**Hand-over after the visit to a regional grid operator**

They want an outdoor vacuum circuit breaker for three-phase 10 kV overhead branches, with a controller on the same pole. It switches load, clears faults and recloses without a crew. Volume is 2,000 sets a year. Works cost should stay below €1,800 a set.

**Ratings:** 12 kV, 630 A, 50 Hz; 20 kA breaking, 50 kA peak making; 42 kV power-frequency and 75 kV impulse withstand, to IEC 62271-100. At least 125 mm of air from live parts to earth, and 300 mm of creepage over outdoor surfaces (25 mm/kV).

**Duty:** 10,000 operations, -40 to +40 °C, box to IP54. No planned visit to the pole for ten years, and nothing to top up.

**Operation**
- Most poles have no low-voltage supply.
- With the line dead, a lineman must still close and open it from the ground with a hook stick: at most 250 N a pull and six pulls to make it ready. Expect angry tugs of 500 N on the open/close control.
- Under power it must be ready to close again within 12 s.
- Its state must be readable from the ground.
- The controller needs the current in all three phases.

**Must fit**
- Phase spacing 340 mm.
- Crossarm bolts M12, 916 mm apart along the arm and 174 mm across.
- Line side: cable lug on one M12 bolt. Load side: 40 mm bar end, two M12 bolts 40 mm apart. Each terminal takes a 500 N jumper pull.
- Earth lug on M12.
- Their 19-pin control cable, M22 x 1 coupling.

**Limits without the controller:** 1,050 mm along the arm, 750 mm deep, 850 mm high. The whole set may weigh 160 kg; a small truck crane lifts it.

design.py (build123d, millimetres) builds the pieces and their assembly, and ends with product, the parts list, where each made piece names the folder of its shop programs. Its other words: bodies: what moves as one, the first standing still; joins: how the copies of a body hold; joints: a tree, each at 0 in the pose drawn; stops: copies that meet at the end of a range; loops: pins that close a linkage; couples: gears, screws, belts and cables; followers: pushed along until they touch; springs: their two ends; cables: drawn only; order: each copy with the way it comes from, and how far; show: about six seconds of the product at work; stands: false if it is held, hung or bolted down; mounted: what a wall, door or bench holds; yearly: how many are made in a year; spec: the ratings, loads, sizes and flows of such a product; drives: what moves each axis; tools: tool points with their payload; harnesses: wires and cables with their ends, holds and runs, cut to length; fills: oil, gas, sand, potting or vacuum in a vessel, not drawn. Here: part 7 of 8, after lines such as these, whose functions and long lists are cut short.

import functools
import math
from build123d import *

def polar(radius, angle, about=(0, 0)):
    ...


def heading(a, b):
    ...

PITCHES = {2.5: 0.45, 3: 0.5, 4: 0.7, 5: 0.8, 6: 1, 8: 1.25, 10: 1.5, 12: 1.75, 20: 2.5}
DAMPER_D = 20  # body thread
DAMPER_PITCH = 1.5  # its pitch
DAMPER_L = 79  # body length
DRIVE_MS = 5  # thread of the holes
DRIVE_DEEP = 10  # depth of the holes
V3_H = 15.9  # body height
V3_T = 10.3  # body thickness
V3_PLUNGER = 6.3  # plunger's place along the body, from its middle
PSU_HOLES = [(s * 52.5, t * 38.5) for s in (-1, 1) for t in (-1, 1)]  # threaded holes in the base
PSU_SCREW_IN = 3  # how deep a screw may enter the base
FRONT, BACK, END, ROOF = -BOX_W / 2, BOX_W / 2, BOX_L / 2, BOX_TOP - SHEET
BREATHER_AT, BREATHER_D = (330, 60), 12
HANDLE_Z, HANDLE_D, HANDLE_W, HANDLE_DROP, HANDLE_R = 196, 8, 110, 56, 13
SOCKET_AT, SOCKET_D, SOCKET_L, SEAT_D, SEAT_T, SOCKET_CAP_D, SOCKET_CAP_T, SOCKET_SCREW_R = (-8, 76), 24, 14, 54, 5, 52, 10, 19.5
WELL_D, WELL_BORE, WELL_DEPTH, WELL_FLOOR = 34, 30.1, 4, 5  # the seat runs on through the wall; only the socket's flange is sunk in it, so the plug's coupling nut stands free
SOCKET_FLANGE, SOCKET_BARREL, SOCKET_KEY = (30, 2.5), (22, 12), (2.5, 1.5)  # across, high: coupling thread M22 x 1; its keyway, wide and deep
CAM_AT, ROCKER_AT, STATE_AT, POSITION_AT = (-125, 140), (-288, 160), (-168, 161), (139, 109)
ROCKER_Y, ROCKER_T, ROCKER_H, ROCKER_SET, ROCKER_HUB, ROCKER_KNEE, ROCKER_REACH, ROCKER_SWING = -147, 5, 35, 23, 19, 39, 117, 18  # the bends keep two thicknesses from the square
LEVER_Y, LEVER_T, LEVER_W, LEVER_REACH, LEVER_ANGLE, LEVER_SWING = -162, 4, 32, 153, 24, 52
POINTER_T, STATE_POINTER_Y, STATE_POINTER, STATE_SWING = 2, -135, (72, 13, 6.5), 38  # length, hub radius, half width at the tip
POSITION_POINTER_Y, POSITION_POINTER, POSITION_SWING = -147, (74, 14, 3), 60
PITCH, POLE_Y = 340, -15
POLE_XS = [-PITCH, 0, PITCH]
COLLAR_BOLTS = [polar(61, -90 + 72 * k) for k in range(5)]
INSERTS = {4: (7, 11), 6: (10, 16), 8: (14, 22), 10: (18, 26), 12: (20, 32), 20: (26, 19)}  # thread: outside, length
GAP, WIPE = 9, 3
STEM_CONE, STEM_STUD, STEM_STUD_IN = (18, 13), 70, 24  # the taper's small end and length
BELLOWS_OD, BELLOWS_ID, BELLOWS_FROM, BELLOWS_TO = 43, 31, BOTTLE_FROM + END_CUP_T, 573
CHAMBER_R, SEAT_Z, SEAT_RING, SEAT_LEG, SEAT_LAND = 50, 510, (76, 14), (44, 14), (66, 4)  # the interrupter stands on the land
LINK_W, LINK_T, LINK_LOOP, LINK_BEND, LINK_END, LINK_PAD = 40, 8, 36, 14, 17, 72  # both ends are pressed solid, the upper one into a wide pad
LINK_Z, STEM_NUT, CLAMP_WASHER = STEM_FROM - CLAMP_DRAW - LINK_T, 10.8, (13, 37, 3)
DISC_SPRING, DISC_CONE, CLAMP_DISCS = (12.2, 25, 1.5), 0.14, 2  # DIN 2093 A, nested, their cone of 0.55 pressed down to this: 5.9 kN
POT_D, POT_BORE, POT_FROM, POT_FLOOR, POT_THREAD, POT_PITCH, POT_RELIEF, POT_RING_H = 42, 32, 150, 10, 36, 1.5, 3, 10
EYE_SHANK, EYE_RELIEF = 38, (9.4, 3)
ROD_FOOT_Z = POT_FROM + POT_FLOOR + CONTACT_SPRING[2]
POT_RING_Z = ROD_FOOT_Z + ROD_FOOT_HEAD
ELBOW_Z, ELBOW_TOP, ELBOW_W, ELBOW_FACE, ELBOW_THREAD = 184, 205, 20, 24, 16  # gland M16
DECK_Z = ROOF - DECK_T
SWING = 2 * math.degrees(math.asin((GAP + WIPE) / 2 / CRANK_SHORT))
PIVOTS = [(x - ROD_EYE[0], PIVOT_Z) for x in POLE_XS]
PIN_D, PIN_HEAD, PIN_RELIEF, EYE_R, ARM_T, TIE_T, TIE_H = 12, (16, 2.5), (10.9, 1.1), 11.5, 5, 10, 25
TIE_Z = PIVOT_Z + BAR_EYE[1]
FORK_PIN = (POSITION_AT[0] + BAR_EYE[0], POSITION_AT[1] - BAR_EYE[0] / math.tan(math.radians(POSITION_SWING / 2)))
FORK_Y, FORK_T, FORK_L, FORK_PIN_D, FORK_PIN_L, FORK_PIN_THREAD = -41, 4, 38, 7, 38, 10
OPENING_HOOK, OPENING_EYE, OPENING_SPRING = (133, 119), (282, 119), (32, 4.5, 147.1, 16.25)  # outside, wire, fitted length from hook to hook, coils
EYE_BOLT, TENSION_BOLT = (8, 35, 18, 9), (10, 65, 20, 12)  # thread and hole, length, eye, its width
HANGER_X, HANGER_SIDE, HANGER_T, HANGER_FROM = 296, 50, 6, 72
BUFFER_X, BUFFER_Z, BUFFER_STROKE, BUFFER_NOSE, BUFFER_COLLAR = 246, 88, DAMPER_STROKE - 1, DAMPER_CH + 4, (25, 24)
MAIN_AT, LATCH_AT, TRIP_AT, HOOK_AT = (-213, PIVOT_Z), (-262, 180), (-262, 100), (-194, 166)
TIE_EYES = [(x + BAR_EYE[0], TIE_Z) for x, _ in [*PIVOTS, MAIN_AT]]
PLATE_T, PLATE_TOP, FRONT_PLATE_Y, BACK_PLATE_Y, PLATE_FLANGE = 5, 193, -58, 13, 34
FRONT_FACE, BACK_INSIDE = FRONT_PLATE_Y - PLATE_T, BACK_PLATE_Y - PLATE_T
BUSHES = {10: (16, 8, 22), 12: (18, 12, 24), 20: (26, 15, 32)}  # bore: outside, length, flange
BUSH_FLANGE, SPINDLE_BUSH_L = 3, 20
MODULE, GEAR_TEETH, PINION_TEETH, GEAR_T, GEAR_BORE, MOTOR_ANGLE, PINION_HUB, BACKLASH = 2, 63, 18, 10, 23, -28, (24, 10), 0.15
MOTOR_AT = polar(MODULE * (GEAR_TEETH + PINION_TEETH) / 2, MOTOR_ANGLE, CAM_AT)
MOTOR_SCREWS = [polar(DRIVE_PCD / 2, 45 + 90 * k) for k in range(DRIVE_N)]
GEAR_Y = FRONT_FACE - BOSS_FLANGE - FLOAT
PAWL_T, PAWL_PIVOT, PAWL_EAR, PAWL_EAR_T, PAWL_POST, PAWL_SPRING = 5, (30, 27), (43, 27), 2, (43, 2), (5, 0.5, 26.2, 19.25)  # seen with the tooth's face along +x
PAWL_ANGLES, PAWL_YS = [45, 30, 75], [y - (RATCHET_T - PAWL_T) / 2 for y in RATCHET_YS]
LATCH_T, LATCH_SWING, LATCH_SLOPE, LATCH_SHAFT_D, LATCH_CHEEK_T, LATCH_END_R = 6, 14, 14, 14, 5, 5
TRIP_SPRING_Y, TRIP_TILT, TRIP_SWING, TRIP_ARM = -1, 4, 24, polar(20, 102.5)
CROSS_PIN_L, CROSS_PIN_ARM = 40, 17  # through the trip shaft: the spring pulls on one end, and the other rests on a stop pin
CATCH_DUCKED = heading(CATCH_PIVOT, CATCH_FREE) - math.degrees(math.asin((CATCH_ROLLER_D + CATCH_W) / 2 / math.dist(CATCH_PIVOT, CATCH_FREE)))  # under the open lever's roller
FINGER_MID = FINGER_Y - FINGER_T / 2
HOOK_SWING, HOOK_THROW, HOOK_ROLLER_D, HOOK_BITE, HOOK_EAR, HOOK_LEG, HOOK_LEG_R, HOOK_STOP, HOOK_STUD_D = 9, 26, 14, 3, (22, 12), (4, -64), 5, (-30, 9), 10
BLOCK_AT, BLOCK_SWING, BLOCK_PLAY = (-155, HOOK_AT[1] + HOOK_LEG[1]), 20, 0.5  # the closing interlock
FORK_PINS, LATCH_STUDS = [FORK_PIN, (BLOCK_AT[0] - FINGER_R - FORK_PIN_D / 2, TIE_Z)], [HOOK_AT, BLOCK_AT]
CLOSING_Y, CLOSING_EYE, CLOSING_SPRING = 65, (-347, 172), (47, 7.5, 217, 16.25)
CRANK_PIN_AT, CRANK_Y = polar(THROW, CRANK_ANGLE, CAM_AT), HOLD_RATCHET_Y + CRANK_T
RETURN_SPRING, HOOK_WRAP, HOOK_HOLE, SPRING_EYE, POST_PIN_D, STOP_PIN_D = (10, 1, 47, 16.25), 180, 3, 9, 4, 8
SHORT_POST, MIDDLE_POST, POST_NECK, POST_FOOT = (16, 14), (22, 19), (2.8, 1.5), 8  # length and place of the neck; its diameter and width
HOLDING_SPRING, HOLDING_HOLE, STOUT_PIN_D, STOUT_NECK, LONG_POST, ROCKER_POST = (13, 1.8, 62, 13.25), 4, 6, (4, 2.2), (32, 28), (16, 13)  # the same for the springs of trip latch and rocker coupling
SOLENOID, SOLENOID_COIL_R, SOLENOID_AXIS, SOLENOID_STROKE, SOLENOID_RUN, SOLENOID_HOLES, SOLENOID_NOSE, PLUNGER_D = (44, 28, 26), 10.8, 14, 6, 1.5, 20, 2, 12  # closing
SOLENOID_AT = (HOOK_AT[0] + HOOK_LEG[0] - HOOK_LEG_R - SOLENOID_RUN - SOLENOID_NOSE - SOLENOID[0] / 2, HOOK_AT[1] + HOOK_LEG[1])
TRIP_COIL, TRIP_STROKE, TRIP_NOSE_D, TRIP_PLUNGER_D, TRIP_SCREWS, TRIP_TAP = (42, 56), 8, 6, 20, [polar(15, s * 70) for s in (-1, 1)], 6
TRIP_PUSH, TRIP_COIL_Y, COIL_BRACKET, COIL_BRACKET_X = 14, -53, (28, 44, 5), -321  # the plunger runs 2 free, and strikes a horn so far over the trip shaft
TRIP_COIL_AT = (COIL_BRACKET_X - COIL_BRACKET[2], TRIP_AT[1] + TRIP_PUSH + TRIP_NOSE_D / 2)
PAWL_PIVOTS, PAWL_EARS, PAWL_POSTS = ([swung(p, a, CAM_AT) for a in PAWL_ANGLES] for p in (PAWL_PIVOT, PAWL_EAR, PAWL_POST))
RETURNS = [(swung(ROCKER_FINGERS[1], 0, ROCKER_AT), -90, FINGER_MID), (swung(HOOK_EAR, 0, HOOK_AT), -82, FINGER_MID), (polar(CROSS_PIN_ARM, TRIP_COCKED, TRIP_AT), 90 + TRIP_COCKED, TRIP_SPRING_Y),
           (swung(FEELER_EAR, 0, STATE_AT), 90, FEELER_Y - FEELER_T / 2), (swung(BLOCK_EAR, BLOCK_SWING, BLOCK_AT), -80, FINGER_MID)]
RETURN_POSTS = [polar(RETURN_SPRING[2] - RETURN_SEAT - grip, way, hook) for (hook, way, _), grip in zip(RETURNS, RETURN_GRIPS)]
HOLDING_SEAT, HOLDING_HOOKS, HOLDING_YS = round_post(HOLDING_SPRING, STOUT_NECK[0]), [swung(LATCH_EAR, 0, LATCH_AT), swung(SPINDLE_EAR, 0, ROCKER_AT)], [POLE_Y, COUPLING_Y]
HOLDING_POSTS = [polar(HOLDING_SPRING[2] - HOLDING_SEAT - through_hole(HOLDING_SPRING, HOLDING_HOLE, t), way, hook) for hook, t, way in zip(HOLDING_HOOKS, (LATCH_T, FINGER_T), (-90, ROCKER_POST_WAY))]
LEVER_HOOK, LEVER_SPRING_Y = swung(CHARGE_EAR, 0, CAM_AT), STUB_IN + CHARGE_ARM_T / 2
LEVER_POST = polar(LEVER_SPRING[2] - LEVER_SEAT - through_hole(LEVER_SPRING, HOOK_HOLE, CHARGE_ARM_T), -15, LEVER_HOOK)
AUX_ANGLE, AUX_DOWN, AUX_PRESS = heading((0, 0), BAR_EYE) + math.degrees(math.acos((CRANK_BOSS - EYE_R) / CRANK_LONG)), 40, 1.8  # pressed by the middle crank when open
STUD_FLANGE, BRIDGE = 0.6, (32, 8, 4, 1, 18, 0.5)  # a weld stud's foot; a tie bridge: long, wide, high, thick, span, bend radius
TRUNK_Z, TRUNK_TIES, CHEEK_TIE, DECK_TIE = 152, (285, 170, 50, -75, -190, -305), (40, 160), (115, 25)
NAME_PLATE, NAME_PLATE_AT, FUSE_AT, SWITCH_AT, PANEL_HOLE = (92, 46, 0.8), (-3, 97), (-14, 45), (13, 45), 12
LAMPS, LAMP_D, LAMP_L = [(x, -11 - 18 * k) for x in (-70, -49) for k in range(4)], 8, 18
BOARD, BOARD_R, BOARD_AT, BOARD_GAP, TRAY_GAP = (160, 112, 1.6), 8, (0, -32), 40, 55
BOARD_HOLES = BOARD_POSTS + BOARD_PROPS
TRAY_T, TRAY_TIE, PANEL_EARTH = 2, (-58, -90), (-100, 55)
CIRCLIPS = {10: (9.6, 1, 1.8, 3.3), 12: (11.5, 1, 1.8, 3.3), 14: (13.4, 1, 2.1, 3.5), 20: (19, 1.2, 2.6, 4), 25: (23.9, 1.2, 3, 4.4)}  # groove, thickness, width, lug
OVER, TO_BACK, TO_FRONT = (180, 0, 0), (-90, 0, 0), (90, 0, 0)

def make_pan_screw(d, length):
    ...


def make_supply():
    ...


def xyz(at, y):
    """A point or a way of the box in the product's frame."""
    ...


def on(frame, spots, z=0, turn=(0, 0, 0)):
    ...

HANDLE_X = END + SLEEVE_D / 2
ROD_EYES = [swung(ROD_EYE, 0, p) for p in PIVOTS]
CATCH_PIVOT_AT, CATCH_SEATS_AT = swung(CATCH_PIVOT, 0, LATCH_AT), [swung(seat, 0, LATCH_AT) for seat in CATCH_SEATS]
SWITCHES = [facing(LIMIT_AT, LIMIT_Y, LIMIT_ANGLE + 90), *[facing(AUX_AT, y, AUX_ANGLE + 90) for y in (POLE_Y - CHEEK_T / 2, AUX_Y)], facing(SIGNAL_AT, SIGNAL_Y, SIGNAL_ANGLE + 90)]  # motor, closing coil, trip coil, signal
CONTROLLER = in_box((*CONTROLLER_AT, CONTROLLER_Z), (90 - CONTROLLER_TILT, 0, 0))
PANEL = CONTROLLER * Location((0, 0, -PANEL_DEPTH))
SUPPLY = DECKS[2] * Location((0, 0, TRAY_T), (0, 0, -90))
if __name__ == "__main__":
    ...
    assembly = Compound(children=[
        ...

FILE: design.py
        SUPPLY * make_supply(),  # Supply
        *[p * make_pan_screw(3, 5) for p in on(SUPPLY, PSU_HOLES, -TRAY_T, OVER)],  # Supply screw
    ])


# ======== Product


def made(material, finish, *names, **more):
    return {name: {"folder": name.lower().replace(" ", "_"), "material": material, "finish": finish, **more} for name in names}


def bought(what, *names, **more):
    return {name: {"bought": what, **more} for name in names}


def thread(male, d, pitch, a, b, at=(0, 0)):
    return {"male": male, "d": d, "pitch": pitch, "from": [*at, a], "to": [*at, b]}


def cast_in(d, *names):
    return bought(f"blind cast-in insert M{d} x {INSERTS[d][1]}, knurled", *names, material="brass C360", finish="brass", threads=[thread(False, d, PITCHES[d], 0, INSERTS[d][1] - 2)])


def circlips(d, *names, material="spring steel", finish="blackened spring steel"):
    groove, t = CIRCLIPS[d][:2]
    return bought(f"shaft circlip DIN 471 {d} x {t}, groove {groove} x {t + 0.1:.1f}", *names, material=material, finish=finish, flexible=True)


def lock_washers(d, *names):
    return bought(f"spring lock washer DIN 127 B M{d}", *names, material="stainless spring steel 301", finish="stainless steel")


def cone_washers(d, *names):
    return bought(f"conical spring washer DIN 6796 M{d}", *names, material="spring steel", finish="zinc steel")


def weld_studs(d, length, name, material="aluminium 5052-H32", finish="aluminium"):
    return bought(f"weld stud M{d} x {length}, ISO 13918 PT", name, material=material, finish=finish, threads=[thread(True, d, PITCHES[d], STUD_FLANGE, length)])


def standoffs(length, male, name):
    return bought(f"hexagon standoff M3 x {length}, {'male and ' * male}female", name, material="brass", finish="nickel", threads=[thread(male, 3, 0.5, 0, -6 if male else 9), thread(False, 3, 0.5, length, length - 9)])


def lamps(colour, name, finish):
    return bought(f"panel indicator lamp 8 mm, LED, 24 V DC 15 mA, {colour}", name, material="PC", finish=finish, grams=2, threads=[thread(True, LAMP_D, 0.75, 0, -12)])


def bushes(d, name, length=None):
    outside, usual, flange = BUSHES[d]
    return bought(f"flanged sintered bush {d} x {outside} x {length or usual}, flange {flange} x {BUSH_FLANGE}", name, material="sintered bronze SINT-A50, oil-soaked", finish="bronze")


def batch(name, count, k=1):
    """The k-th run of so many copies."""
    return [f"{name}-{count * (k - 1) + n + 1}" for n in range(count)]


def joined(how, base, *others):
    return [[other, base, how] for other in others]


def put(copies, way=None, travel=40, **more):
    return {"put": [copies] if isinstance(copies, str) else copies, **({"from": list(way), "travel": travel} if way else {}), **more}


def group(name, *steps):
    return {"group": name, "steps": list(steps)}


def hinge(name, at, y, span=None, base="frame", **more):
    """A body of that name that turns about an axis across the box; plus is clockwise, seen from the lever side."""
    return {"name": name, "type": "hinge", "on": base, "moves": name, "at": xyz(at, y), "axis": BEHIND, **({"range": span} if span else {}), **more}


def slide(name, at, axis, span, base="frame", **more):
    return {"name": name, "type": "slide", "on": base, "moves": name, "at": at, "axis": axis, "range": span, **more}


def by(way, travel):
    return [travel * v for v in way]


def point(frame, *place):
    return list((frame * Location(place)).position)


def along(place, sign=1):
    return by(place.z_axis.direction, sign)


ABOVE, BELOW, AHEAD, BEHIND, LEFT, RIGHT = [0, 0, 1], [0, 0, -1], [1, 0, 0], [-1, 0, 0], [0, -1, 0], [0, 1, 0]  # seen from the lever side
OUT, IN, UPWARD = along(PANEL), along(PANEL, -1), list(PANEL.y_axis.direction)
PHASES, CAPS = (1, 2, 3), ("Yellow cap-1", "Green cap-1", "Red cap-1")
MIRROR, STAINLESS, ZINC, HARD, SILVER = "polished stainless steel", "stainless steel", "zinc steel", "blackened steel", "silver"
POLE_GREY, CT_GREY, VT_GREY = "#58585c plastic", "#6e6965 plastic", "#5f5c57 plastic"
GEAR_MOTOR, LCD = "planetary gear motor 56 mm, 24 V, 30 rpm, 10 N m", "character or graphic LCD module 12864, 128 x 64 dots, 93 x 70, 5 V"
BONDED_SEAL, BLIND_RIVET = "bonded seal M10, 10.7 x 16 x 1.5, stainless with EPDM", "blind rivet 2.4 x 6, dome, aluminium, grip 2 to 4"
TERMINALS = "terminal strip with fixing flanges, 4 mm2, 6 poles, 450 V 32 A"
CLOSING_UNIT, TRIP_UNIT = (f"{kind} push solenoid 24 V, 120 W for 0.1 s, coned pole, {newtons} N at stroke {stroke}, spring return" for kind, newtons, stroke in (("open frame", 35, SOLENOID_STROKE), ("tubular", 100, TRIP_STROKE)))
INLET, OUTLET = "round flange inlet, 3 male pins, keyed, 250 V 16 A, shell 38", "round flange socket, 19 pins, keyed, 250 V 10 A, shell 38"
ABSORBER = "industrial shock absorber M20 x 1.5, stroke 12.5, 41 N m"  # the springs give it 24 at each opening
SWITCH_BODIES = ["motor switch", "closing switch", "trip switch", "signal switch"]
PANEL_STUD_COPIES = [*batch("Display stud", 4), *batch("Board stud", len(BOARD_HOLES)), "Panel earth stud-1"]
LAMP_COPIES = [*batch("Signal lamp", 3), "Green lamp-1", *batch("Signal lamp", 3, 2), "Red lamp-1"]
PAWL_BODIES, PAWL_CARRIERS = ["hand pawl", "motor pawl", "holding pawl"], ["charging lever", "gear", "frame"]

pieces = {
    **made("stainless steel 304", MIRROR, "Shell", "Left end", "Right end", "Lifting lug", "Handle", "Handle sleeve", "Socket seat", "Socket cap", "Cap pin", "Rocker", "Charging lever", "Conduit", "Rail", "Rating bracket"),
    **made("stainless steel 304", STAINLESS, "Rim", "Bottom cover", "Earth boss", "Shelf", "Strip foot", "State shaft", "Position shaft", "Lever collar", "Lever post", "Feeler post", "Charging arm", "State feeler", "Position fork"),
    **made("stainless steel 304", STAINLESS, "Wall doubler", "Flange seat", "Rocker arm", "Arm boss", "Core foot"),
    **made("stainless steel 17-4PH", STAINLESS, "Rocker shaft", "Charging shaft"),  # bar in condition H1150, for the full pull of a hook stick
    **made("stainless steel 17-4PH", MIRROR, "Pull ring"),
    **made("stainless steel 304", "#2fa37c paint", "State plate", "Position plate"),
    **made("stainless steel 304", "#e8b23c paint", "State pointer", "Position pointer"),
    **made("stainless steel 304", "#d8434a paint", "Earth tag"),
    **made("aluminium 5052-H32", "aluminium", "Rating plate", "Name plate", "Supply tray"),
    **made("foam", "black rubber", "Cover gasket", "VT gasket", "Panel gasket"),  # closed-cell EPDM
    **made("PC", "clear", "Display window"),
    **made("brass C360", "brass", "Shaft flange", "VT stud"),
    **made("cast epoxy", POLE_GREY, "Support", "Housing", "Push rod"),
    **made("silicone HTV", POLE_GREY, "Lower sheds", "Upper sheds", "Cushion", "Core pad"),
    **made("silicone HTV", VT_GREY, "Stalk"),
    **made("silicone", "#e9cb35 plastic", "Yellow cap", folder="phase_cap"),
    **made("silicone", "#128c80 plastic", "Green cap", folder="phase_cap"),
    **made("silicone", "#b8382e plastic", "Red cap", folder="phase_cap"),
    **made("silicone", "#d8492b plastic", "VT cap"),
    **made("copper ETP", SILVER, "Upper terminal", "Lower terminal", "Ring seat", "Stem clamp"),
    **made("copper OFHC", "copper", "Fixed stem", "Moving stem", "Contact cup"),
    **made("copper-chromium contact", "copper", "Contact disc"),
    **made("ceramic Al2O3", "white", "Envelope"),
    **made("stainless steel 304L", STAINLESS, "End cup", "Vapour shield", "Bellows shield", "Contact prop"),
    **made("stainless steel 316L", STAINLESS, "Bellows"),
    **made("acetal (POM)", "white plastic", "Stem guide", "Cup guide"),
    **made("steel C45", ZINC, "Rod foot", "Pawl lifter", "Gear", "Pinion", "Spring sheave", "Bearing boss"),
    **made("steel C45", ZINC, "Spring cup", threads=[thread(False, POT_THREAD, POT_PITCH, POT_RING_Z + POT_RING_H - POT_FROM, POT_RING_Z + POT_RELIEF - POT_FROM), thread(False, 12, 1.75, 0, POT_FLOOR)]),
    **made("steel C45", ZINC, "Cup eye", threads=[thread(True, 12, 1.75, EYE_R + EYE_RELIEF[1], EYE_SHANK)]),
    **made("steel C45", ZINC, "Cup ring", threads=[thread(True, POT_THREAD, POT_PITCH, 0, POT_RING_H)]),
    **made("grain-oriented electrical steel", "grey steel", "CT core", "VT core"),
    **made("copper winding", "copper", "CT winding", "VT secondary", "VT primary"),
    **made("insulation winding", "#c9a66b plastic", "VT former", "VT barrier"),
    **made("cast epoxy", CT_GREY, "CT body"),
    **made("G10 laminate", CT_GREY, "CT retainer"),
    **made("cast epoxy", VT_GREY, "VT body"),
    **made("aluminium 5052-H32", "#2a7fd0 paint", "VT cover"),
    **made("mild steel S235", ZINC, "Deck", "Cheek", "Switch bracket", "Spring lug", "Front plate", "Back plate", "Eccentric", "Coil bracket"),
    **made("mild steel S235", ZINC, "Hanger", threads=[{"male": False, "d": d, "pitch": pitch, "from": [0, 0, z - HANGER_FROM], "to": [HANGER_T, 0, z - HANGER_FROM]}
                                                       for d, pitch, z in ((DAMPER_D, DAMPER_PITCH, BUFFER_Z), (8, 1.25, OPENING_EYE[1]))]),
    **made("structural steel S355", ZINC, "Crank plate", "Crank hub", "Main shaft", "Main lever", "Latch arm", "Rocker spindle", "Rocker fingers", "Closing interlock", "Latch stud", "Latch cheek", "Spindle arm", "Plate boss", "Pillar"),
    **made("structural steel S355", ZINC, "Tie bar", threads=[thread(False, FORK_PIN_THREAD, 1.5, 0, TIE_T, (x, z - TIE_Z)) for x, z in FORK_PINS]),
    **made("free-cutting steel 11SMnPb30", ZINC, "Fork pin", threads=[thread(True, FORK_PIN_THREAD, 1.5, 0, -TIE_T - 2)]),
    **made("alloy steel 42CrMo4", HARD, "Pivot pin", "Pawl pin", "Arm pin", "Spring crank", "Trip shaft", "Latch shaft"),
    **made("case-hardening steel 16MnCr5", HARD, "Camshaft", "Link pin", "Roller pin", "Drive wheel", "Cam", "Trip latch", "Catch pawl", "Closing latch"),
    **made("sintered steel", HARD, "Ratchet", "Pawl"),
    **made("bearing steel 100Cr6", "steel", "Cam roller", "Catch roller", "Latch roller"),
    **made("spring steel", HARD, "Closing spring", "Opening spring", "Contact spring", "Lever spring", "Return spring", "Pawl spring", "Holding spring", "Catch spring"),
    **made("SMC", "#9499ad plastic", "Bell"),
    **made("aluminium 5052-H32", "#52798a paint", "Panel"),
    **made("mild steel S235", "#5d6670 paint", "Controller bracket"),
    **made("FR4", "green", "Processor board", "Relay board"),

    # Screws and nuts without a lock washer have a locking and sealing coat on the thread, DIN 267-27
    **bought("ISO4762 M6x12", "Cover screw", finish=STAINLESS),
    **bought("ISO4762 M6x20", "Link screw"),
    **bought("ISO4762 M6x16", "Panel screw", "Back pillar screw", finish=STAINLESS),
    **bought("ISO4762 M8x14", "Frame screw"),
    **bought("ISO4762 M8x20", "Retainer screw", finish=STAINLESS),
    **bought("ISO10642 M4x14", "Cap screw", finish=STAINLESS),
    **bought("ISO10642 M5x12", "Motor screw"),
    **bought("ISO10642 M4x10", "Trip screw"),
    **bought("ISO7045 M3x5", "Supply screw"),
    **bought("ISO7045 M3x6", "Socket screw", "Strip screw", finish=STAINLESS),
    **bought("ISO7045 M3x8", "Board screw", "Tray screw"),
    **bought("ISO7045 M3x30", "Switch screw"),
    **bought("ISO7045 M4x8", "Pointer screw", "Solenoid screw", finish=STAINLESS),
    **bought("ISO7045 M4x10", "VT cover screw", finish=STAINLESS),
    **bought("ISO7045 M4x16", "Flange screw", finish=STAINLESS),
    **bought("ISO7045 M6x12", "VT terminal screw", finish=STAINLESS),
    **bought("ISO4026 M5x6", "Pinion screw"),
    **bought("ISO4017 M6x16", "Bracket bolt", finish=STAINLESS),
    **bought("ISO4017 M8x20", "Core bolt", finish=STAINLESS),
    **bought("ISO4017 M8x30", "Collar bolt", finish=STAINLESS),
    **bought("ISO4017 M10x25", "VT bolt", finish=STAINLESS),
    **bought("ISO4017 M10x30", "Pole bolt"),
    **bought("ISO4017 M10x45", "Rail bolt", finish=STAINLESS),
    **bought("ISO4017 M12x20", "Earth bolt", finish=STAINLESS),
    **bought("ISO4017 M12x35", "Terminal bolt", finish=STAINLESS),
    **bought("ISO4017 M20x18", "Keel bolt", finish=STAINLESS),
    **bought("hexagon socket set screw DIN 913 M12 x 70", "Stem stud", material="bolt steel 23MnB4", finish=ZINC, threads=[thread(True, 12, 1.75, 0, -STEM_STUD)]),
    **bought("ISO4032 M2.5", "Display nut"),
    **bought("ISO4032 M3", "Switch nut"),
    **bought("ISO4032 M4", "Panel earth nut", "Wall stud nut"),
    **bought("ISO4032 M6", "Bracket nut", finish=STAINLESS),
    **bought("ISO4032 M8", "Eye nut"),
    **bought("ISO4032 M10", "VT nut", finish=STAINLESS),
    **bought("ISO4032 M10", "Tension nut"),
    **bought("ISO4032 M12", "Clamp nut"),
    **bought("ISO4035 M12", "Rod nut", "Cup nut"),
    **bought("shock absorber lock nut M20 x 1.5, 24 across", "Buffer nut", material="steel", finish=HARD, threads=[thread(False, DAMPER_D, DAMPER_PITCH, 0, 8)]),
    **bought("ISO4035 M16x1.5", "Elbow nut"),
    **bought("DIN1587 M10", "Lever nut", "Rail nut", finish=STAINLESS),
    **bought("ISO7089 M3", "Switch washer"),
    **bought("ISO7089 M4", "Pointer washer", finish=STAINLESS),
    **bought("ISO7089 M6", "Panel washer", "Bracket washer", finish=STAINLESS),
    **bought("ISO7089 M8", "Collar washer", finish=STAINLESS),
    **bought("ISO7089 M10", "Lever washer", "Rail washer", finish=STAINLESS),
    **bought("ISO7089 M12", "Earth washer", "Terminal washer", finish=STAINLESS),
    **bought("ISO7089 M20", "Keel washer", finish=STAINLESS),
    **lock_washers(4, "Panel earth washer", "Wall stud washer"),
    **lock_washers(6, "VT terminal washer", "Panel lock washer"),
    **lock_washers(8, "Frame lock washer", "Core lock washer"),
    **lock_washers(10, "Pole washer", "Rail lock washer", "Shelf lock washer", "VT lock washer"),
    **lock_washers(12, "Earth lock washer", "Terminal lock washer"),
    **cone_washers(6, "Link lock washer", "Pillar washer"),
    **bought("large plain washer ISO 7093 M12, 13 x 37 x 3, 300 HV", "Clamp washer", material="hardened steel", finish=ZINC),
    **bought("disc spring DIN 2093 A 25, bore 12.2, pressed from 2.05 to 1.64 high by 2930 N", "Clamp lock washer", material="spring steel 51CrV4", finish=HARD, grams=4.4),
    **bought("half-length grooved pin ISO 8745 6 x 16", "Frame dowel", material="free-cutting steel 11SMnPb30", finish=ZINC),
    **bought("grooved pin ISO 8740 8 x 22", "Stop pin", material="free-cutting steel 11SMnPb30", finish=ZINC),
    **bought("weld pin 8 x 12", "Lever stop", material="stainless steel 304", finish=STAINLESS),
    **{name: {"bought": f"grooved pin with neck DIN 1469 {POST_PIN_D} x {size[0]}", "material": "stainless steel 304", "finish": STAINLESS} for name, size in (("Short post", SHORT_POST), ("Middle post", MIDDLE_POST), ("Cross pin", [CROSS_PIN_L]))},
    **{name: {"bought": f"grooved pin with neck DIN 1469 {STOUT_PIN_D} x {size[0]}", "material": "free-cutting steel 11SMnPb30", "finish": ZINC} for name, size in (("Long post", LONG_POST), ("Rocker post", ROCKER_POST))},
    **bought("ORING 11.3x1.5", "Shaft seal", material="rubber EPDM"),
    **bought("ORING 16x1.5", "Elbow seal", material="rubber EPDM"),
    **bought("ORING 19x1.5", "Flange seal", material="rubber EPDM"),
    **bought("ORING 24x1.5", "Socket seal", material="rubber EPDM"),
    **bought("ORING 145x3", "Pole seal", material="rubber EPDM"),
    **bought("ORING 104x2", "Collar seal", material="rubber EPDM"),
    **bought(BONDED_SEAL, "Rail seal ring", material="stainless steel 304", finish=STAINLESS, grams=0.9),
    **bought(BONDED_SEAL, "Rail seal lip", material="rubber EPDM", finish="black rubber", grams=0.07),
    **bought(BLIND_RIVET, "Rating rivet", material="aluminium AlMg3.5", finish="aluminium", grams=0.08, set=True),
    **bought(BLIND_RIVET, "Rivet mandrel", material="mild steel", finish=ZINC, grams=0.1),
    **circlips(10, "Stud circlip"),
    **circlips(12, "Pivot circlip", "Link circlip", "Spindle circlip", "Sheave circlip"),
    **circlips(14, "Shaft circlip", material="stainless spring steel 301", finish=STAINLESS),  # out in the weather
    **circlips(20, "End circlip"),
    **circlips(25, "Cam circlip"),
    **cast_in(4, "VT cover insert"),
    **cast_in(6, "VT terminal", "Bell insert"),
    **cast_in(8, "Collar insert", "Spigot insert"),
    **cast_in(10, "Support insert", "VT insert"),
    **cast_in(12, "Rod insert"),
    **cast_in(20, "Keel insert"),
    **bushes(10, "Trip bush"),
    **bought("sintered thrust washer 20 x 32 x 2", "Thrust washer", material="sintered bronze SINT-A50, oil-soaked", finish="bronze"),
    **bushes(12, "Latch bush"),
    **bushes(12, "Spindle bush", SPINDLE_BUSH_L),
    **bushes(20, "Main bush"),
    **bought("drawn cup needle bearing HK 2012, 20 x 26 x 12, greased", "Camshaft bearing", material="bearing steel 100Cr6", finish="steel", grams=14),
    **bought("drawn cup needle bearing HK 1210, 12 x 16 x 10, greased", "Roller bearing", material="bearing steel 100Cr6", finish="steel", grams=4.6),
    **bought("wrapped composite bush 12 x 14 x 12", "Crank bush", "Sheave bush", material="mild steel strip with sintered bronze and PTFE lining", finish="tin-plated steel", grams=3.7),
    **bought("wrapped composite bush 20 x 23 x 10", "Gear bush", material="mild steel strip with sintered bronze and PTFE lining", finish="tin-plated steel", grams=7.6),
    **bought("spacer ring 6.2 x 8 x 2", "Cover stop ring", "Panel stop ring", material="stainless steel 304", finish=STAINLESS),
    **bought("spacer ring 4.2 x 6 x 1", "VT stop ring", material="stainless steel 304", finish=STAINLESS),
    **bought("spacer sleeve 10.5 x 20 x 21", "Rail spacer", material="stainless steel 304", finish=STAINLESS),
    **bought("eye bolt DIN 444 LB M10 x 65", "Tension bolt", material="steel C45", finish=ZINC, threads=[thread(True, 10, 1.5, 14, TENSION_BOLT[1])]),
    **bought("eye bolt DIN 444 M8 x 35", "Eye bolt", material="steel C45", finish=ZINC, threads=[thread(True, 8, 1.25, 13, EYE_BOLT[1])]),
    **bought("zirconium getter ring on steel strip, 52 x 40", "Getter", material="stainless steel 304", finish="grey steel", grams=3),
    **bought("flexible copper braid with pressed ends, 40 x 8, pad 72 x 34, 630 A", "Flexible link", material="copper braid", finish="silver", grams=350),
    **bought("conduit elbow 16 to M16 x 1.5", "Conduit elbow", material="stainless steel 304", finish=STAINLESS, threads=[{"male": True, "d": ELBOW_THREAD, "pitch": 1.5, "from": [0, 0, 0], "to": [0, -13, 0]}]),
    **bought(ABSORBER, "Buffer body", material="steel", finish=HARD, grams=133, threads=[thread(True, DAMPER_D, 1.5, -3, 0.4 * DAMPER_D - DAMPER_L)]),
    **bought(ABSORBER, "Buffer rod", material="hardened steel", finish="chrome", grams=16.4),
    **bought("stop collar M20 x 1.5", "Stop collar", material="hardened steel", finish=HARD, threads=[thread(False, DAMPER_D, 1.5, 0, BUFFER_COLLAR[1])]),
    **bought(GEAR_MOTOR, "Gearbox", material="steel and zinc", finish="steel", grams=799.5, threads=[thread(False, DRIVE_MS, 0.8, 0, -DRIVE_DEEP, p) for p in MOTOR_SCREWS]),
    **bought(GEAR_MOTOR, "Motor", material="zinc steel", finish="grey zinc steel", grams=900),
    **bought(GEAR_MOTOR, "Motor shaft", material="steel C45", finish="steel", grams=35),
    **bought(CLOSING_UNIT, "Solenoid", material="steel and copper", finish=ZINC, grams=140, threads=[thread(False, 4, 0.7, 0, 3, (s * SOLENOID_HOLES / 2, 0)) for s in (-1, 1)]),
    **bought(CLOSING_UNIT, "Plunger", material="nickel-plated steel", finish="steel", grams=28),
    **bought(TRIP_UNIT, "Trip solenoid", material="steel and copper", finish=ZINC, grams=430, threads=[thread(False, 4, 0.7, 0, -TRIP_TAP, p) for p in TRIP_SCREWS]),
    **bought(TRIP_UNIT, "Trip plunger", material="nickel-plated steel", finish="steel", grams=110),
    **bought("current transformer open-circuit protector, 3 phases, 5 A, shorts from 150 V, potted, with leads", "CT protector", material="PBT-GF30 V0", finish="black plastic", grams=55),
    **bought("snap-action microswitch V3, plunger, 10 A 250 V, tabs 4.8", "Microswitch", material="pbt", finish="black plastic", grams=6.1),

    **bought("snap-action microswitch V3, plunger, 10 A 250 V, tabs 4.8", "Switch plunger", material="pbt", finish="red plastic", grams=0.1),
    **bought("spacer sleeve 3.2 x 8 x 10", "Switch spacer", material="brass", finish="nickel"),
    **bought("round socket, 19 pins, keyed, 250 V 10 A, three pairs self-shorting, shell M24 x 1.5 with hexagon flange, coupling M22 x 1", "Box socket", material="brass", finish="nickel", grams=50,
             threads=[thread(True, SOCKET_D, 1.5, 0, -12), thread(True, SOCKET_BARREL[0], 1, SOCKET_BARREL[1], WELL_DEPTH)]),
    **bought("panel nut M24 x 1.5", "Socket nut", material="brass", finish="nickel", threads=[thread(False, SOCKET_D, 1.5, 0, 5)]),
    **bought("pressure compensation plug M12 x 1.5 with membrane, IP68", "Breather", material="PA6", finish="grey plastic", threads=[thread(True, BREATHER_D, 1.5, 0, 10)]),
    **bought("gland lock nut M12 x 1.5", "Breather nut", material="PA6", finish="grey plastic", threads=[thread(False, BREATHER_D, 1.5, 0, 5)]),
    **bought("panel nut M12 x 1", "Panel nut", material="brass", finish="nickel", threads=[thread(False, PANEL_HOLE, 1, 0, 3)]),
    **bought("crimp ring terminal M6, blue, 1.5-2.5 mm2", "Earth lug", material="copper, tinned", finish="tin", grams=1.06),
    **bought("crimp ring terminal M6, blue, 1.5-2.5 mm2", "Earth lug sleeve", material="pvc", finish="blue plastic", grams=0.09),
    **bought("cable sleeve grommet 14 x 10 with membrane", "Grommet", material="rubber EPDM", finish="#b9b2a4 plastic"),
    **bought("cable sleeve grommet 9 x 3", "Lead grommet", material="rubber EPDM", finish="black rubber"),
    **bought(OUTLET, "Panel socket", material="aluminium", finish="nickel", grams=40),
    **bought(OUTLET, "Socket core", material="PBT-GF30 V0", finish="black plastic", grams=35),
    **bought(INLET, "Inlet socket", material="aluminium", finish="nickel", grams=40),
    **bought(INLET, "Inlet core", material="PBT-GF30 V0", finish="black plastic", grams=25),
    **bought("dust cap for shell 38", "Dust cap", material="rubber EPDM", finish="#35363a plastic"),
    **bought("panel fuse holder with fuse 5 x 20, 250 V T2 A", "Fuse holder", material="bakelite", finish="black plastic", grams=9, threads=[thread(True, PANEL_HOLE, 1, 0, -10)]),
    **bought("HRC fuse link with offset tags, 4 A gG, 240 V, centres 44.5", "VT fuse", material="copper and ceramic", finish="white", grams=14),
    **bought("rotary lever switch, local or remote, 24 V 1 A", "Mode switch", material="brass", finish="chrome", grams=25, threads=[thread(True, PANEL_HOLE, 1, 0, -10)]),
    **bought("rotary lever switch, local or remote, 24 V 1 A", "Mode lever", material="PA6", finish="#a8392f plastic", grams=2),
    **lamps("amber", "Signal lamp", "#4a3d3c plastic"),
    **lamps("green", "Green lamp", "#22a05c plastic"),
    **lamps("red", "Red lamp", "#cc3530 plastic"),
    **bought("self-adhesive membrane keypad, 5 keys", "Keypad", material="PET", finish="#7f98a3 plastic", grams=2),
    **bought(LCD, "Display board", material="glass-filled epoxy board", finish="green", grams=19.8),
    **bought(LCD, "Display bezel", material="mild steel", finish="dark grey paint", grams=12.2),
    **bought(LCD, "Display screen", material="glass and acrylic light guide", finish="#74766f plastic", grams=36.4),
    **bought(LCD, "Display chips", material="epoxy", finish="black", grams=0.9),
    **bought("panel nut M8 x 0.75", "Lamp nut", material="brass", finish="nickel", threads=[thread(False, LAMP_D, 0.75, 0, 2)]),
    **weld_studs(2.5, 10, "Display stud"),
    **weld_studs(3, 8, "Board stud"),
    **weld_studs(4, 10, "Panel earth stud"),
    **weld_studs(4, 10, "Wall stud", "stainless steel 304", STAINLESS),
    **bought("spacer sleeve 2.7 x 5 x 4", "Display spacer", material="PA6", finish="white plastic"),
    **standoffs(BOARD_GAP, False, "Board standoff"),
    **standoffs(BOARD_GAP, True, "Board spacer"),
    **standoffs(TRAY_GAP, True, "Tray spacer"),
    **bought("enclosed power supply 24 V 108 W, 4.5 A, 129 x 97 x 30", "Supply", material="aluminium", finish="aluminium", grams=340, threads=[thread(False, 3, 0.5, 0, PSU_SCREW_IN, p) for p in PSU_HOLES]),
    **bought("weld-on cable tie bridge 32 x 8, stainless", "Tie bridge", material="stainless steel 304", finish=STAINLESS),
    **bought("weld-on cable tie bridge 32 x 8, steel", "Deck tie bridge", material="mild steel S235", finish=ZINC),
    **bought(TERMINALS, "Terminal strip", material="PA6 V0", finish="white plastic", grams=7),
    **bought(TERMINALS, "Strip tubes", material="brass", finish="nickel", grams=9),
    **bought(TERMINALS, "Strip clamps", material="steel", finish=ZINC, grams=7),
}

CONTROLLER_PIECES = {
    1: ["Bell", "Keel insert", "Keel washer", "Keel bolt", "Controller bracket", "Panel gasket", "Panel", "Name plate", "Display window", "Dust cap", "Fuse holder", "Mode switch", "Green lamp", "Red lamp", "Keypad",
        "Display board", "Display bezel", "Display screen", "Display chips", "Processor board", "Relay board", "Supply tray", "Supply", "Panel earth stud", "Panel earth washer", "Panel earth nut",
        "Inlet socket", "Inlet core", "Panel socket", "Socket core"],
    2: ["Panel nut", "Board screw"],
    4: ["Bracket bolt", "Bracket washer", "Bracket nut", "Display stud", "Display spacer", "Display nut", "Tray spacer", "Tray screw", "Supply screw"],
    5: ["Bell insert", "Panel stop ring", "Panel washer", "Panel lock washer", "Panel screw"],
    6: ["Signal lamp", "Board stud", "Board standoff", "Board spacer"],
    8: ["Socket screw", "Lamp nut"],
}

bodies = {
    "frame": ["Shell-1"],
    "left handle": ["Handle-1"],
    "right handle": ["Handle-2"],
    "rocker": ["Rocker shaft-1", "Lever collar-1", "Rocker-1", "Pull ring-1", "Pull ring-2", "Lever washer-1", "Lever nut-1", "Shaft seal-1", "Shaft circlip-1", "Rocker arm-1", "Stop pin-1", "Rocker post-1"],
    "fingers": ["Rocker spindle-1", "Rocker fingers-1", "Spindle arm-1", *batch("Spindle circlip", 2)],
    "spring pointer": ["State shaft-1", "State pointer-1", "Pointer washer-1", "Pointer screw-1", "Shaft seal-2", "Shaft circlip-2", "State feeler-1"],
    "charging lever": ["Charging shaft-1", "Lever collar-2", "Charging lever-1", "Pull ring-3", "Lever washer-2", "Lever nut-2", "Shaft seal-3", "Shaft circlip-3", "Charging arm-1", "Arm pin-1", "Arm boss-1", "Short post-1"],
    "position pointer": ["Position shaft-1", "Position pointer-1", "Pointer washer-2", "Pointer screw-2", "Shaft seal-4", "Shaft circlip-4", "Position fork-1"],
    "motor": ["Motor shaft-1", "Pinion-1", "Pinion screw-1"],
    "gear": ["Gear-1", "Gear bush-1", "Pawl pin-1", "Short post-2"],
    "camshaft": ["Camshaft-1", "Cam-1", "Latch arm-1", "Latch roller-1", "Pawl pin-3", "Spring crank-1", "Spring sheave-1", "Sheave bush-1", "Sheave circlip-1", "Eccentric-1", "Drive wheel-1",
                 *batch("Ratchet", 2), *batch("End circlip", 2), *batch("Cam circlip", 2), *batch("Thrust washer", 2)],
    **{body: [f"Pawl-{k}"] for k, body in enumerate(PAWL_BODIES, 1)},
    "main lever": ["Main shaft-1", *batch("Main lever", 2), "Cam roller-1", "Roller bearing-1", "Catch roller-1", "Link pin-7", "Link pin-8", "Roller pin-1", *batch("Link circlip", 3, 3)],
    "tie bar": ["Tie bar-1", *batch("Fork pin", 2)],
    **{f"crank {k}": [f"Crank hub-{k}", *batch("Crank plate", 2, k), *batch("Crank bush", 2, k), *[f"{name}-{n}" for name in ("Link pin", "Link circlip") for n in (k, k + 3)]] for k in PHASES},
    **{f"cup {k}": [f"Spring cup-{k}", f"Cup ring-{k}", f"Cup eye-{k}", f"Cup nut-{k}"] for k in PHASES},
    **{f"contact {k}": [*[f"{name}-{k}" for name in ("Moving stem", "Contact cup", "Contact prop", "Contact disc", "Bellows shield", "Stem clamp", "Clamp washer", "Clamp nut", "Stem stud", "Push rod", "Rod insert", "Rod nut", "Rod foot")],
                        f"Rod insert-{k + 3}", *batch("Clamp lock washer", CLAMP_DISCS, k)] for k in PHASES},
    "trip latch": ["Latch shaft-1", "Trip latch-1", *batch("Latch cheek", 2), "Pawl pin-4", "Pawl pin-5"],
    "catch pawl": ["Catch pawl-1"],
    "trip shaft": ["Trip shaft-1", "Cross pin-1"],
    "closing latch": ["Closing latch-1"],
    "interlock": ["Closing interlock-1"],
    "trip plunger": ["Trip plunger-1"],
    "closing plunger": ["Plunger-1"],
    "buffer": ["Buffer rod-1"],
    **{body: [f"Switch plunger-{k}"] for k, body in enumerate(SWITCH_BODIES, 1)},
    "controller": [copy for count, names in CONTROLLER_PIECES.items() for name in names for copy in batch(name, count)],
    "mode switch": ["Mode lever-1"],
}

joins = [
    # TIG seams of the box, the levers and the rails; stud welds inside the front wall
    *joined("weld", "Shell-1", "Left end-1", "Right end-1", "Rim-1", *batch("Lifting lug", 2), "Earth boss-1", "State plate-1", "Position plate-1", "Lever post-1", "Feeler post-1"),
    *joined("weld", "Shell-1", "Wall doubler-1", "Flange seat-1", "Rating bracket-1", "Strip foot-1", *batch("Tie bridge", len(TRUNK_TIES))),
    *joined("weld", "Wall doubler-1", *batch("Lever stop", 2)),
    *joined("weld", "Left end-1", *batch("Handle sleeve", 2), "Socket seat-1", *batch("Wall stud", 4)),
    *joined("weld", "Right end-1", *batch("Handle sleeve", 2, 2)),
    *joined("weld", "Rocker-1", *batch("Pull ring", 2), "Lever collar-1"),
    *joined("weld", "Shelf-1", *batch("Rail", 2)),
    *joined("weld", "Charging lever-1", "Pull ring-3", "Lever collar-2"),
    *joined("weld", "Charging arm-1", "Charging shaft-1", "Arm boss-1"),
    ["Rocker arm-1", "Rocker shaft-1", "weld"],
    ["State feeler-1", "State shaft-1", "weld"],
    ["Position fork-1", "Position shaft-1", "weld"],
    ["Cap pin-1", "Socket cap-1", "weld"],
    # MAG seams of the deck and the levers inside
    *joined("weld", "Deck-1", *batch("Cheek", 6), "Hanger-1", "Switch bracket-1", "Spring lug-1", "Deck tie bridge-2"),
    ["Deck tie bridge-1", "Cheek-4", "weld"],
    *joined("weld", "Main shaft-1", *batch("Main lever", 2)),
    ["Rocker fingers-1", "Rocker spindle-1", "weld"],
    *joined("weld", "Front plate-1", *batch("Latch stud", 2), *batch("Pillar", 3), "Coil bracket-1"),
    *joined("press", "Deck-1", *batch("Frame dowel", 2)),
    ["Plate boss-1", "Back plate-1", "weld"],
    *joined("press", "Front plate-1", "Main bush-1", "Bearing boss-1", "Latch bush-1", "Trip bush-1", "Spindle bush-1", "Pawl lifter-1", "Stop pin-2", *batch("Middle post", 3)),
    *joined("press", "Back plate-1", "Main bush-2", "Bearing boss-2", "Latch bush-2", "Trip bush-2", "Short post-3", "Short post-4", "Long post-1", "Stop pin-3"),
    *joined("press", "Rocker arm-1", "Stop pin-1", "Rocker post-1"),
    *joined("press", "Gear-1", "Gear bush-1", "Pawl pin-1", "Short post-2"),
    ["Short post-1", "Charging arm-1", "press"],
    ["Arm pin-1", "Arm boss-1", "press"],
    ["Pawl pin-2", "Plate boss-1", "press"],
    ["Pawl pin-3", "Latch arm-1", "press"],
    ["Sheave bush-1", "Spring sheave-1", "press"],
    ["Roller bearing-1", "Cam roller-1", "press"],
    *[[f"Camshaft bearing-{k}", f"Bearing boss-{k}", "press"] for k in (1, 2)],
    *[join for pin in ("Latch shaft-1", "Pawl pin-5") for join in joined("press", pin, "Trip latch-1", *batch("Latch cheek", 2))],
    *joined("press", "Pawl pin-4", *batch("Latch cheek", 2)),
    ["Cross pin-1", "Trip shaft-1", "press"],
    ["Core foot-1", "VT core-1", "weld"],  # TIG, on the last wraps of the strip
    *joined("overmould", "Core pad-1", "VT core-1", "Core foot-1"),
    *joined("overmould", "VT body-1", "Core pad-1", "VT former-1", "VT secondary-1", "VT barrier-1", "VT primary-1", "Core foot-1", *batch("VT insert", 4), *batch("VT stud", 2), *batch("VT terminal", 3), *batch("VT cover insert", 4)),
    *joined("solder", "VT secondary-1", "VT terminal-1", "VT terminal-3"),
    *joined("solder", "VT primary-1", *batch("VT stud", 2)),
    *joined("press", "VT body-1", *batch("VT cap", 2), *batch("Grommet", 2), "Lead grommet-1"),
    *joined("overmould", "Bell-1", "Keel insert-1", *batch("Bell insert", 5)),
    *joined("weld", "Panel-1", *PANEL_STUD_COPIES),
    *joined("glue", "Panel-1", "Name plate-1", "Display window-1", "Keypad-1"),
    ["Dust cap-1", "Panel socket-1", "press"],
]
for k in PHASES:
    joins += [
        *joined("braze", f"Envelope-{k}", f"End cup-{k}", f"End cup-{k + 3}", f"Vapour shield-{k}"),
        *joined("braze", f"Moving stem-{k}", f"Contact cup-{k}", f"Bellows shield-{k}"),
        *joined("braze", f"Fixed stem-{k}", f"Contact cup-{k + 3}", f"End cup-{k + 3}"),
        *[[f"{name}-{n}", f"Contact cup-{n}", "braze"] for name in ("Contact prop", "Contact disc") for n in (k, k + 3)],
        [f"Bellows-{k}", f"End cup-{k}", "braze"],
        [f"Getter-{k}", f"End cup-{k + 3}", "weld"],
        [f"Lower terminal-{k}", f"Ring seat-{k}", "solder"],  # silver brazed by torch, with the bar in water-cooled jaws: it stays hard where it leaves the resin
        *joined("overmould", f"Cushion-{k}", f"Envelope-{k}", f"End cup-{k}", f"End cup-{k + 3}"),
        *joined("overmould", f"Housing-{k}", f"Cushion-{k}", f"End cup-{k}", f"Fixed stem-{k}", f"Ring seat-{k}", f"Lower terminal-{k}", f"Upper sheds-{k}", *batch("Collar insert", 5, k), *batch("Spigot insert", 2, k)),
        *joined("overmould", f"Support-{k}", f"Lower sheds-{k}", *batch("Support insert", 4, k)),
        *joined("overmould", f"Push rod-{k}", f"Rod insert-{k}", f"Rod insert-{k + 3}"),
        [f"Stem guide-{k}", f"End cup-{k}", "snap"],
        [CAPS[k - 1], f"Upper terminal-{k}", "press"],  # the soft cap is stretched over the palm
        *joined("overmould", f"CT body-{k}", f"CT winding-{k}"),
        [f"CT winding-{k}", f"CT core-{k}", "glue"],  # wound round the taped core, and bonded to it by the resin
        [f"Stalk-{k}", f"CT body-{k}", "glue"],
        [f"Conduit-{k}", f"Stalk-{k}", "press"],
        [f"Conduit-{k}", f"Conduit elbow-{k}", "weld"],
        *joined("weld", f"Crank hub-{k}", *batch("Crank plate", 2, k)),
        *joined("press", f"Crank hub-{k}", *batch("Crank bush", 2, k)),
    ]

joints = [
    hinge("left handle", (-HANDLE_X, HANDLE_Z), 0, [-4, 191], holds_by="hand"),
    hinge("right handle", (HANDLE_X, HANDLE_Z), 0, [-191, 4], holds_by="hand"),
    hinge("rocker", ROCKER_AT, FRONT, [-ROCKER_SWING, ROCKER_SWING]),
    hinge("fingers", ROCKER_AT, FRONT_FACE, [-ROCKER_SWING, ROCKER_SWING]),
    hinge("charging lever", CAM_AT, FRONT, [0, LEVER_SWING]),
    hinge("spring pointer", STATE_AT, FRONT, [-STATE_SWING - 4, 2]),
    hinge("position pointer", POSITION_AT, FRONT, [0, POSITION_SWING]),
    hinge("motor", MOTOR_AT, FRONT_PLATE_Y),
    # The camshaft runs in the frame, and the gear freewheels on it; both turn with the main lever open too, until the cam lifts it
    hinge("gear", CAM_AT, GEAR_Y - GEAR_T / 2, after={"main lever": SWING}),
    hinge("camshaft", CAM_AT, GEAR_Y - GEAR_T / 2, base="gear", holds_by=["Pawl-2", "Drive wheel-1"], after={"main lever": SWING}),
    *[hinge(body, at, y - PAWL_T / 2, [-13, 1], base) for body, base, at, y in zip(PAWL_BODIES, PAWL_CARRIERS, PAWL_PIVOTS, PAWL_YS)],
    hinge("main lever", MAIN_AT, POLE_Y, [0, SWING]),
    *[hinge(f"crank {k}", at, POLE_Y, [0, SWING]) for k, at in zip(PHASES, PIVOTS)],
    hinge("tie bar", TIE_EYES[0], POLE_Y, [-SWING, 0], "crank 1"),
    *[slide(f"cup {k}", xyz((x, DECK_Z), POLE_Y), ABOVE, [0, GAP + WIPE]) for k, x in zip(PHASES, POLE_XS)],
    *[slide(f"contact {k}", xyz((x, POT_RING_Z), POLE_Y), ABOVE, [-WIPE, 0], f"cup {k}") for k, x in zip(PHASES, POLE_XS)],
    hinge("trip latch", LATCH_AT, POLE_Y, [0, LATCH_SWING], after={"trip plunger": TRIP_STROKE}),  # the rocker frees it as well
    hinge("catch pawl", CATCH_PIVOT_AT, POLE_Y, [CATCH_DUCKED - LATCH_SLOPE, 1], "trip latch"),
    hinge("trip shaft", TRIP_AT, POLE_Y, [0, TRIP_SWING + 2]),
    hinge("closing latch", HOOK_AT, FINGER_MID, [-HOOK_SWING, 0]),
    hinge("interlock", BLOCK_AT, FINGER_MID, [0, BLOCK_SWING]),
    slide("trip plunger", xyz(TRIP_COIL_AT, TRIP_COIL_Y), RIGHT, [0, TRIP_STROKE]),
    slide("closing plunger", xyz(SOLENOID_AT, FINGER_MID), RIGHT, [0, SOLENOID_STROKE]),
    slide("buffer", xyz((BUFFER_X + BUFFER_NOSE, BUFFER_Z), POLE_Y), LEFT, [0, BUFFER_STROKE]),
    *[slide(body, point(place, V3_PLUNGER, V3_H / 2, V3_T / 2), by(place.y_axis.direction, 1), span) for body, place, span in zip(SWITCH_BODIES, SWITCHES, ([-2.2, 0], *2 * [[AUX_PRESS - 2.2, AUX_PRESS]], [-2.2, 0]))],
    slide("controller", list(CONTROLLER.position), RIGHT, [0, 60], loose=True),
    {"name": "mode switch", "type": "hinge", "on": "controller", "moves": "mode switch", "at": list((PANEL * Location(SWITCH_AT)).position), "axis": OUT, "range": [0, 30]},
]

stops = [
    *[{"joint": "rocker", "at": s * ROCKER_SWING, "between": ["Rocker arm-1", "Lever stop-2"]} for s in (-1, 1)],
    *[{"joint": "charging lever", "at": a, "between": ["Charging arm-1", "Lever stop-1"]} for a in (0, LEVER_SWING)],
    {"joint": "main lever", "at": 0, "between": ["Tie bar-1", "Stop collar-1"]},
    {"joint": "closing latch", "at": 0, "between": ["Closing latch-1", "Stop pin-2"]},
    {"joint": "trip shaft", "at": 0, "between": ["Cross pin-1", "Stop pin-3"]},
    {"joint": "trip latch", "at": 0, "between": ["Trip latch-1", "Main shaft-1"]},
    {"joint": "trip latch", "at": LATCH_SWING, "between": ["Trip latch-1", "Deck-1"]},
    *[{"joint": f"contact {k}", "at": 0, "between": [f"Rod foot-{k}", f"Cup ring-{k}"]} for k in PHASES],
]

loops = [
    {"between": ["tie bar", "main lever"], "type": "slot", "along": ABOVE, "at": xyz(TIE_EYES[3], POLE_Y), "axis": BEHIND},
    *[{"between": ["tie bar", f"crank {k}"], "at": xyz(at, POLE_Y), "axis": BEHIND} for k, at in zip(PHASES[1:], TIE_EYES[1:])],
    *[{"between": [f"cup {k}", f"crank {k}"], "type": "slot", "along": RIGHT, "at": xyz(at, POLE_Y), "axis": BEHIND} for k, at in zip(PHASES, ROD_EYES)],
    {"between": ["position pointer", "tie bar"], "type": "slot", "along": xyz(polar(1, heading(POSITION_AT, FORK_PIN)), 0), "at": xyz(FORK_PIN, FORK_Y - FORK_T / 2), "axis": BEHIND},
]

followers = [
    *[{"joint": f"contact {k}", "between": [f"Contact disc-{k}", f"Contact disc-{k + 3}"], "toward": 1} for k in PHASES],
    {"joint": "buffer", "between": ["Buffer rod-1", "Tie bar-1"], "toward": 1},
    {"joint": "catch pawl", "between": ["Catch pawl-1", "Catch roller-1", "Trip latch-1"], "toward": -1},
    {"joint": "fingers", "between": ["Spindle arm-1", "Stop pin-1"], "toward": 1},
    {"joint": "trip shaft", "between": ["Trip shaft-1", "Trip latch-1", "Rocker fingers-1", "Trip plunger-1"], "toward": -1},
    {"joint": "closing latch", "between": ["Closing latch-1", "Latch roller-1", "Rocker fingers-1", "Plunger-1"], "toward": 1},
    {"joint": "interlock", "between": ["Closing interlock-1", "Fork pin-2", "Closing latch-1"], "toward": 1},
    *[{"joint": body, "between": [f"Switch plunger-{k}", cam], "toward": 1} for k, (body, cam) in enumerate(zip(SWITCH_BODIES, ["Spring crank-1", *batch("Crank plate", 2, 2), "Crank plate-2"]), 1)],
    {"joint": "spring pointer", "between": ["State feeler-1", "Eccentric-1"], "toward": 1},
    *[{"joint": body, "between": [f"Pawl-{k}", *cams], "toward": 1} for k, (body, cams) in enumerate(zip(PAWL_BODIES, (["Ratchet-1"], ["Drive wheel-1", "Pawl lifter-1"], ["Ratchet-2"])), 1)],
]

springs = [
    {"copy": "Closing spring-1", "from": ["camshaft", xyz(CRANK_PIN_AT, CLOSING_Y)], "to": ["frame", xyz(CLOSING_EYE, CLOSING_Y)]},
    {"copy": "Opening spring-1", "from": ["tie bar", xyz(OPENING_HOOK, POLE_Y)], "to": ["frame", xyz(OPENING_EYE, POLE_Y)]},
    {"copy": "Lever spring-1", "from": ["charging lever", xyz(LEVER_HOOK, LEVER_SPRING_Y)], "to": ["frame", xyz(LEVER_POST, LEVER_SPRING_Y)]},
    *[{"copy": f"Return spring-{k + 1}", "from": [body, xyz(RETURNS[k][0], RETURNS[k][2])], "to": ["frame", xyz(RETURN_POSTS[k], RETURNS[k][2])]}
      for k, body in enumerate(["fingers", "closing latch", "trip shaft", "spring pointer", "interlock"])],
    *[{"copy": f"Holding spring-{k + 1}", "from": [body, xyz(HOLDING_HOOKS[k], HOLDING_YS[k])], "to": [base, xyz(HOLDING_POSTS[k], HOLDING_YS[k])]}
      for k, (body, base) in enumerate([("trip latch", "frame"), ("fingers", "rocker")])],
    {"copy": "Catch spring-1", "from": ["trip latch", xyz(CATCH_SEATS_AT[0], POLE_Y)], "to": ["catch pawl", xyz(CATCH_SEATS_AT[1], POLE_Y)]},
    *[{"copy": f"Pawl spring-{k + 1}", "from": [PAWL_BODIES[k], xyz(PAWL_EARS[k], y - PAWL_T / 2)], "to": [PAWL_CARRIERS[k], xyz(PAWL_POSTS[k], y - PAWL_T / 2)]} for k, y in enumerate(PAWL_YS)],
    *[{"copy": f"Contact spring-{k}", "from": [f"cup {k}", xyz((x, POT_FROM + POT_FLOOR), POLE_Y)], "to": [f"contact {k}", xyz((x, ROD_FOOT_Z), POLE_Y)]} for k, x in zip(PHASES, POLE_XS)],
    *[{"copy": f"Flexible link-{k}", "from": ["frame", xyz((x, SEAT_Z), POLE_Y + LINK_END)], "to": [f"contact {k}", xyz((x, LINK_Z), POLE_Y + LINK_END)]} for k, x in zip(PHASES, POLE_XS)],
    *[{"copy": f"Bellows-{k}", "from": ["frame", xyz((x, BELLOWS_FROM), POLE_Y)], "to": [f"contact {k}", xyz((x, BELLOWS_TO), POLE_Y)]} for k, x in zip(PHASES, POLE_XS)],
]


def pole_steps(k):
    """One pole on the bench: the interrupter is brazed, cast in, and given its link, rod and support."""
    one = lambda name, shift=0: f"{name}-{k + shift}"
    return [
        group(f"moving side {k}", put(one("Moving stem")), put(one("Contact cup"), ABOVE), put(one("Contact prop"), ABOVE), put(one("Contact disc"), ABOVE), put(one("Bellows shield"), BELOW, 120)),
        group(f"lower end {k}", put(one("End cup")), put(one("Bellows"), ABOVE)),
        group(f"fixed side {k}", put(one("End cup", 3)), put(one("Getter"), BELOW), put(one("Fixed stem"), ABOVE, 60), put(one("Contact cup", 3), BELOW), put(one("Contact prop", 3), BELOW), put(one("Contact disc", 3), BELOW)),
        group(f"interrupter {k}", put(one("Envelope")), put(one("Vapour shield"), ABOVE, 100), put(f"@fixed side {k}", ABOVE, 80), put(f"@moving side {k}", BELOW, 100), put(f"@lower end {k}", BELOW, 120),
              put(one("Cushion"), in_place="poured")),
        group(f"outlet {k}", put(one("Ring seat")), put(one("Lower terminal"), BELOW)),
        group(f"link {k}", put(one("Flexible link")), put(one("Stem clamp"), RIGHT, 60)),
        group(f"spring cup {k}", put(one("Spring cup")), put(one("Contact spring"), ABOVE, 100), put(one("Rod foot"), ABOVE, 60), put(one("Cup ring"), ABOVE, 60), put(one("Rod nut"), ABOVE),
              group(f"eye {k}", put(one("Cup eye")), put(one("Cup nut"), ABOVE)), put(f"@eye {k}", BELOW)),
        group(f"rod {k}", put([one("Rod insert"), one("Rod insert", 3)]), put(one("Push rod"), in_place="poured"), put(f"@spring cup {k}", BELOW)),
        group(f"support {k}", put(batch("Support insert", 4, k)), put(one("Support"), in_place="poured"), put(one("Lower sheds"), in_place="poured"), put(one("Collar seal"), ABOVE)),
        group(f"pole {k}", put(f"@interrupter {k}"), put(f"@outlet {k}", BELOW, 60), put(batch("Collar insert", 5, k), BELOW), put(batch("Spigot insert", 2, k), BEHIND, 150),
              put(one("Housing"), in_place="poured"), put(one("Upper sheds"), in_place="poured"), put(one("Stem guide"), BELOW, 100), put(f"@link {k}", BELOW, 70),
              put(batch("Link lock washer", 4, k), BELOW, 70), put(batch("Link screw", 4, k), BELOW, 70),
              *[put(copy, BELOW, 70) for copy in (one("Stem stud"), one("Clamp washer"), *batch("Clamp lock washer", CLAMP_DISCS, k), one("Clamp nut"))],
              put(f"@rod {k}", BELOW, 60), put(f"@support {k}", BELOW, 370), put(one("Pole seal"), BELOW, 120),
              *[put(copy, path=[by(BELOW, 32), xyz((2 * u, 0), 2 * v)]) for name in ("Collar washer", "Collar bolt") for copy, (u, v) in zip(batch(name, 5, k), COLLAR_BOLTS)]),
        put(f"@pole {k}", ABOVE, 130),
        put(batch("Pole washer", 4, k), BELOW, 200),
        put(batch("Pole bolt", 4, k), BELOW, 220),
        put(one("Link pin"), BEHIND),
        put(one("Link circlip"), AHEAD, 10),
    ]
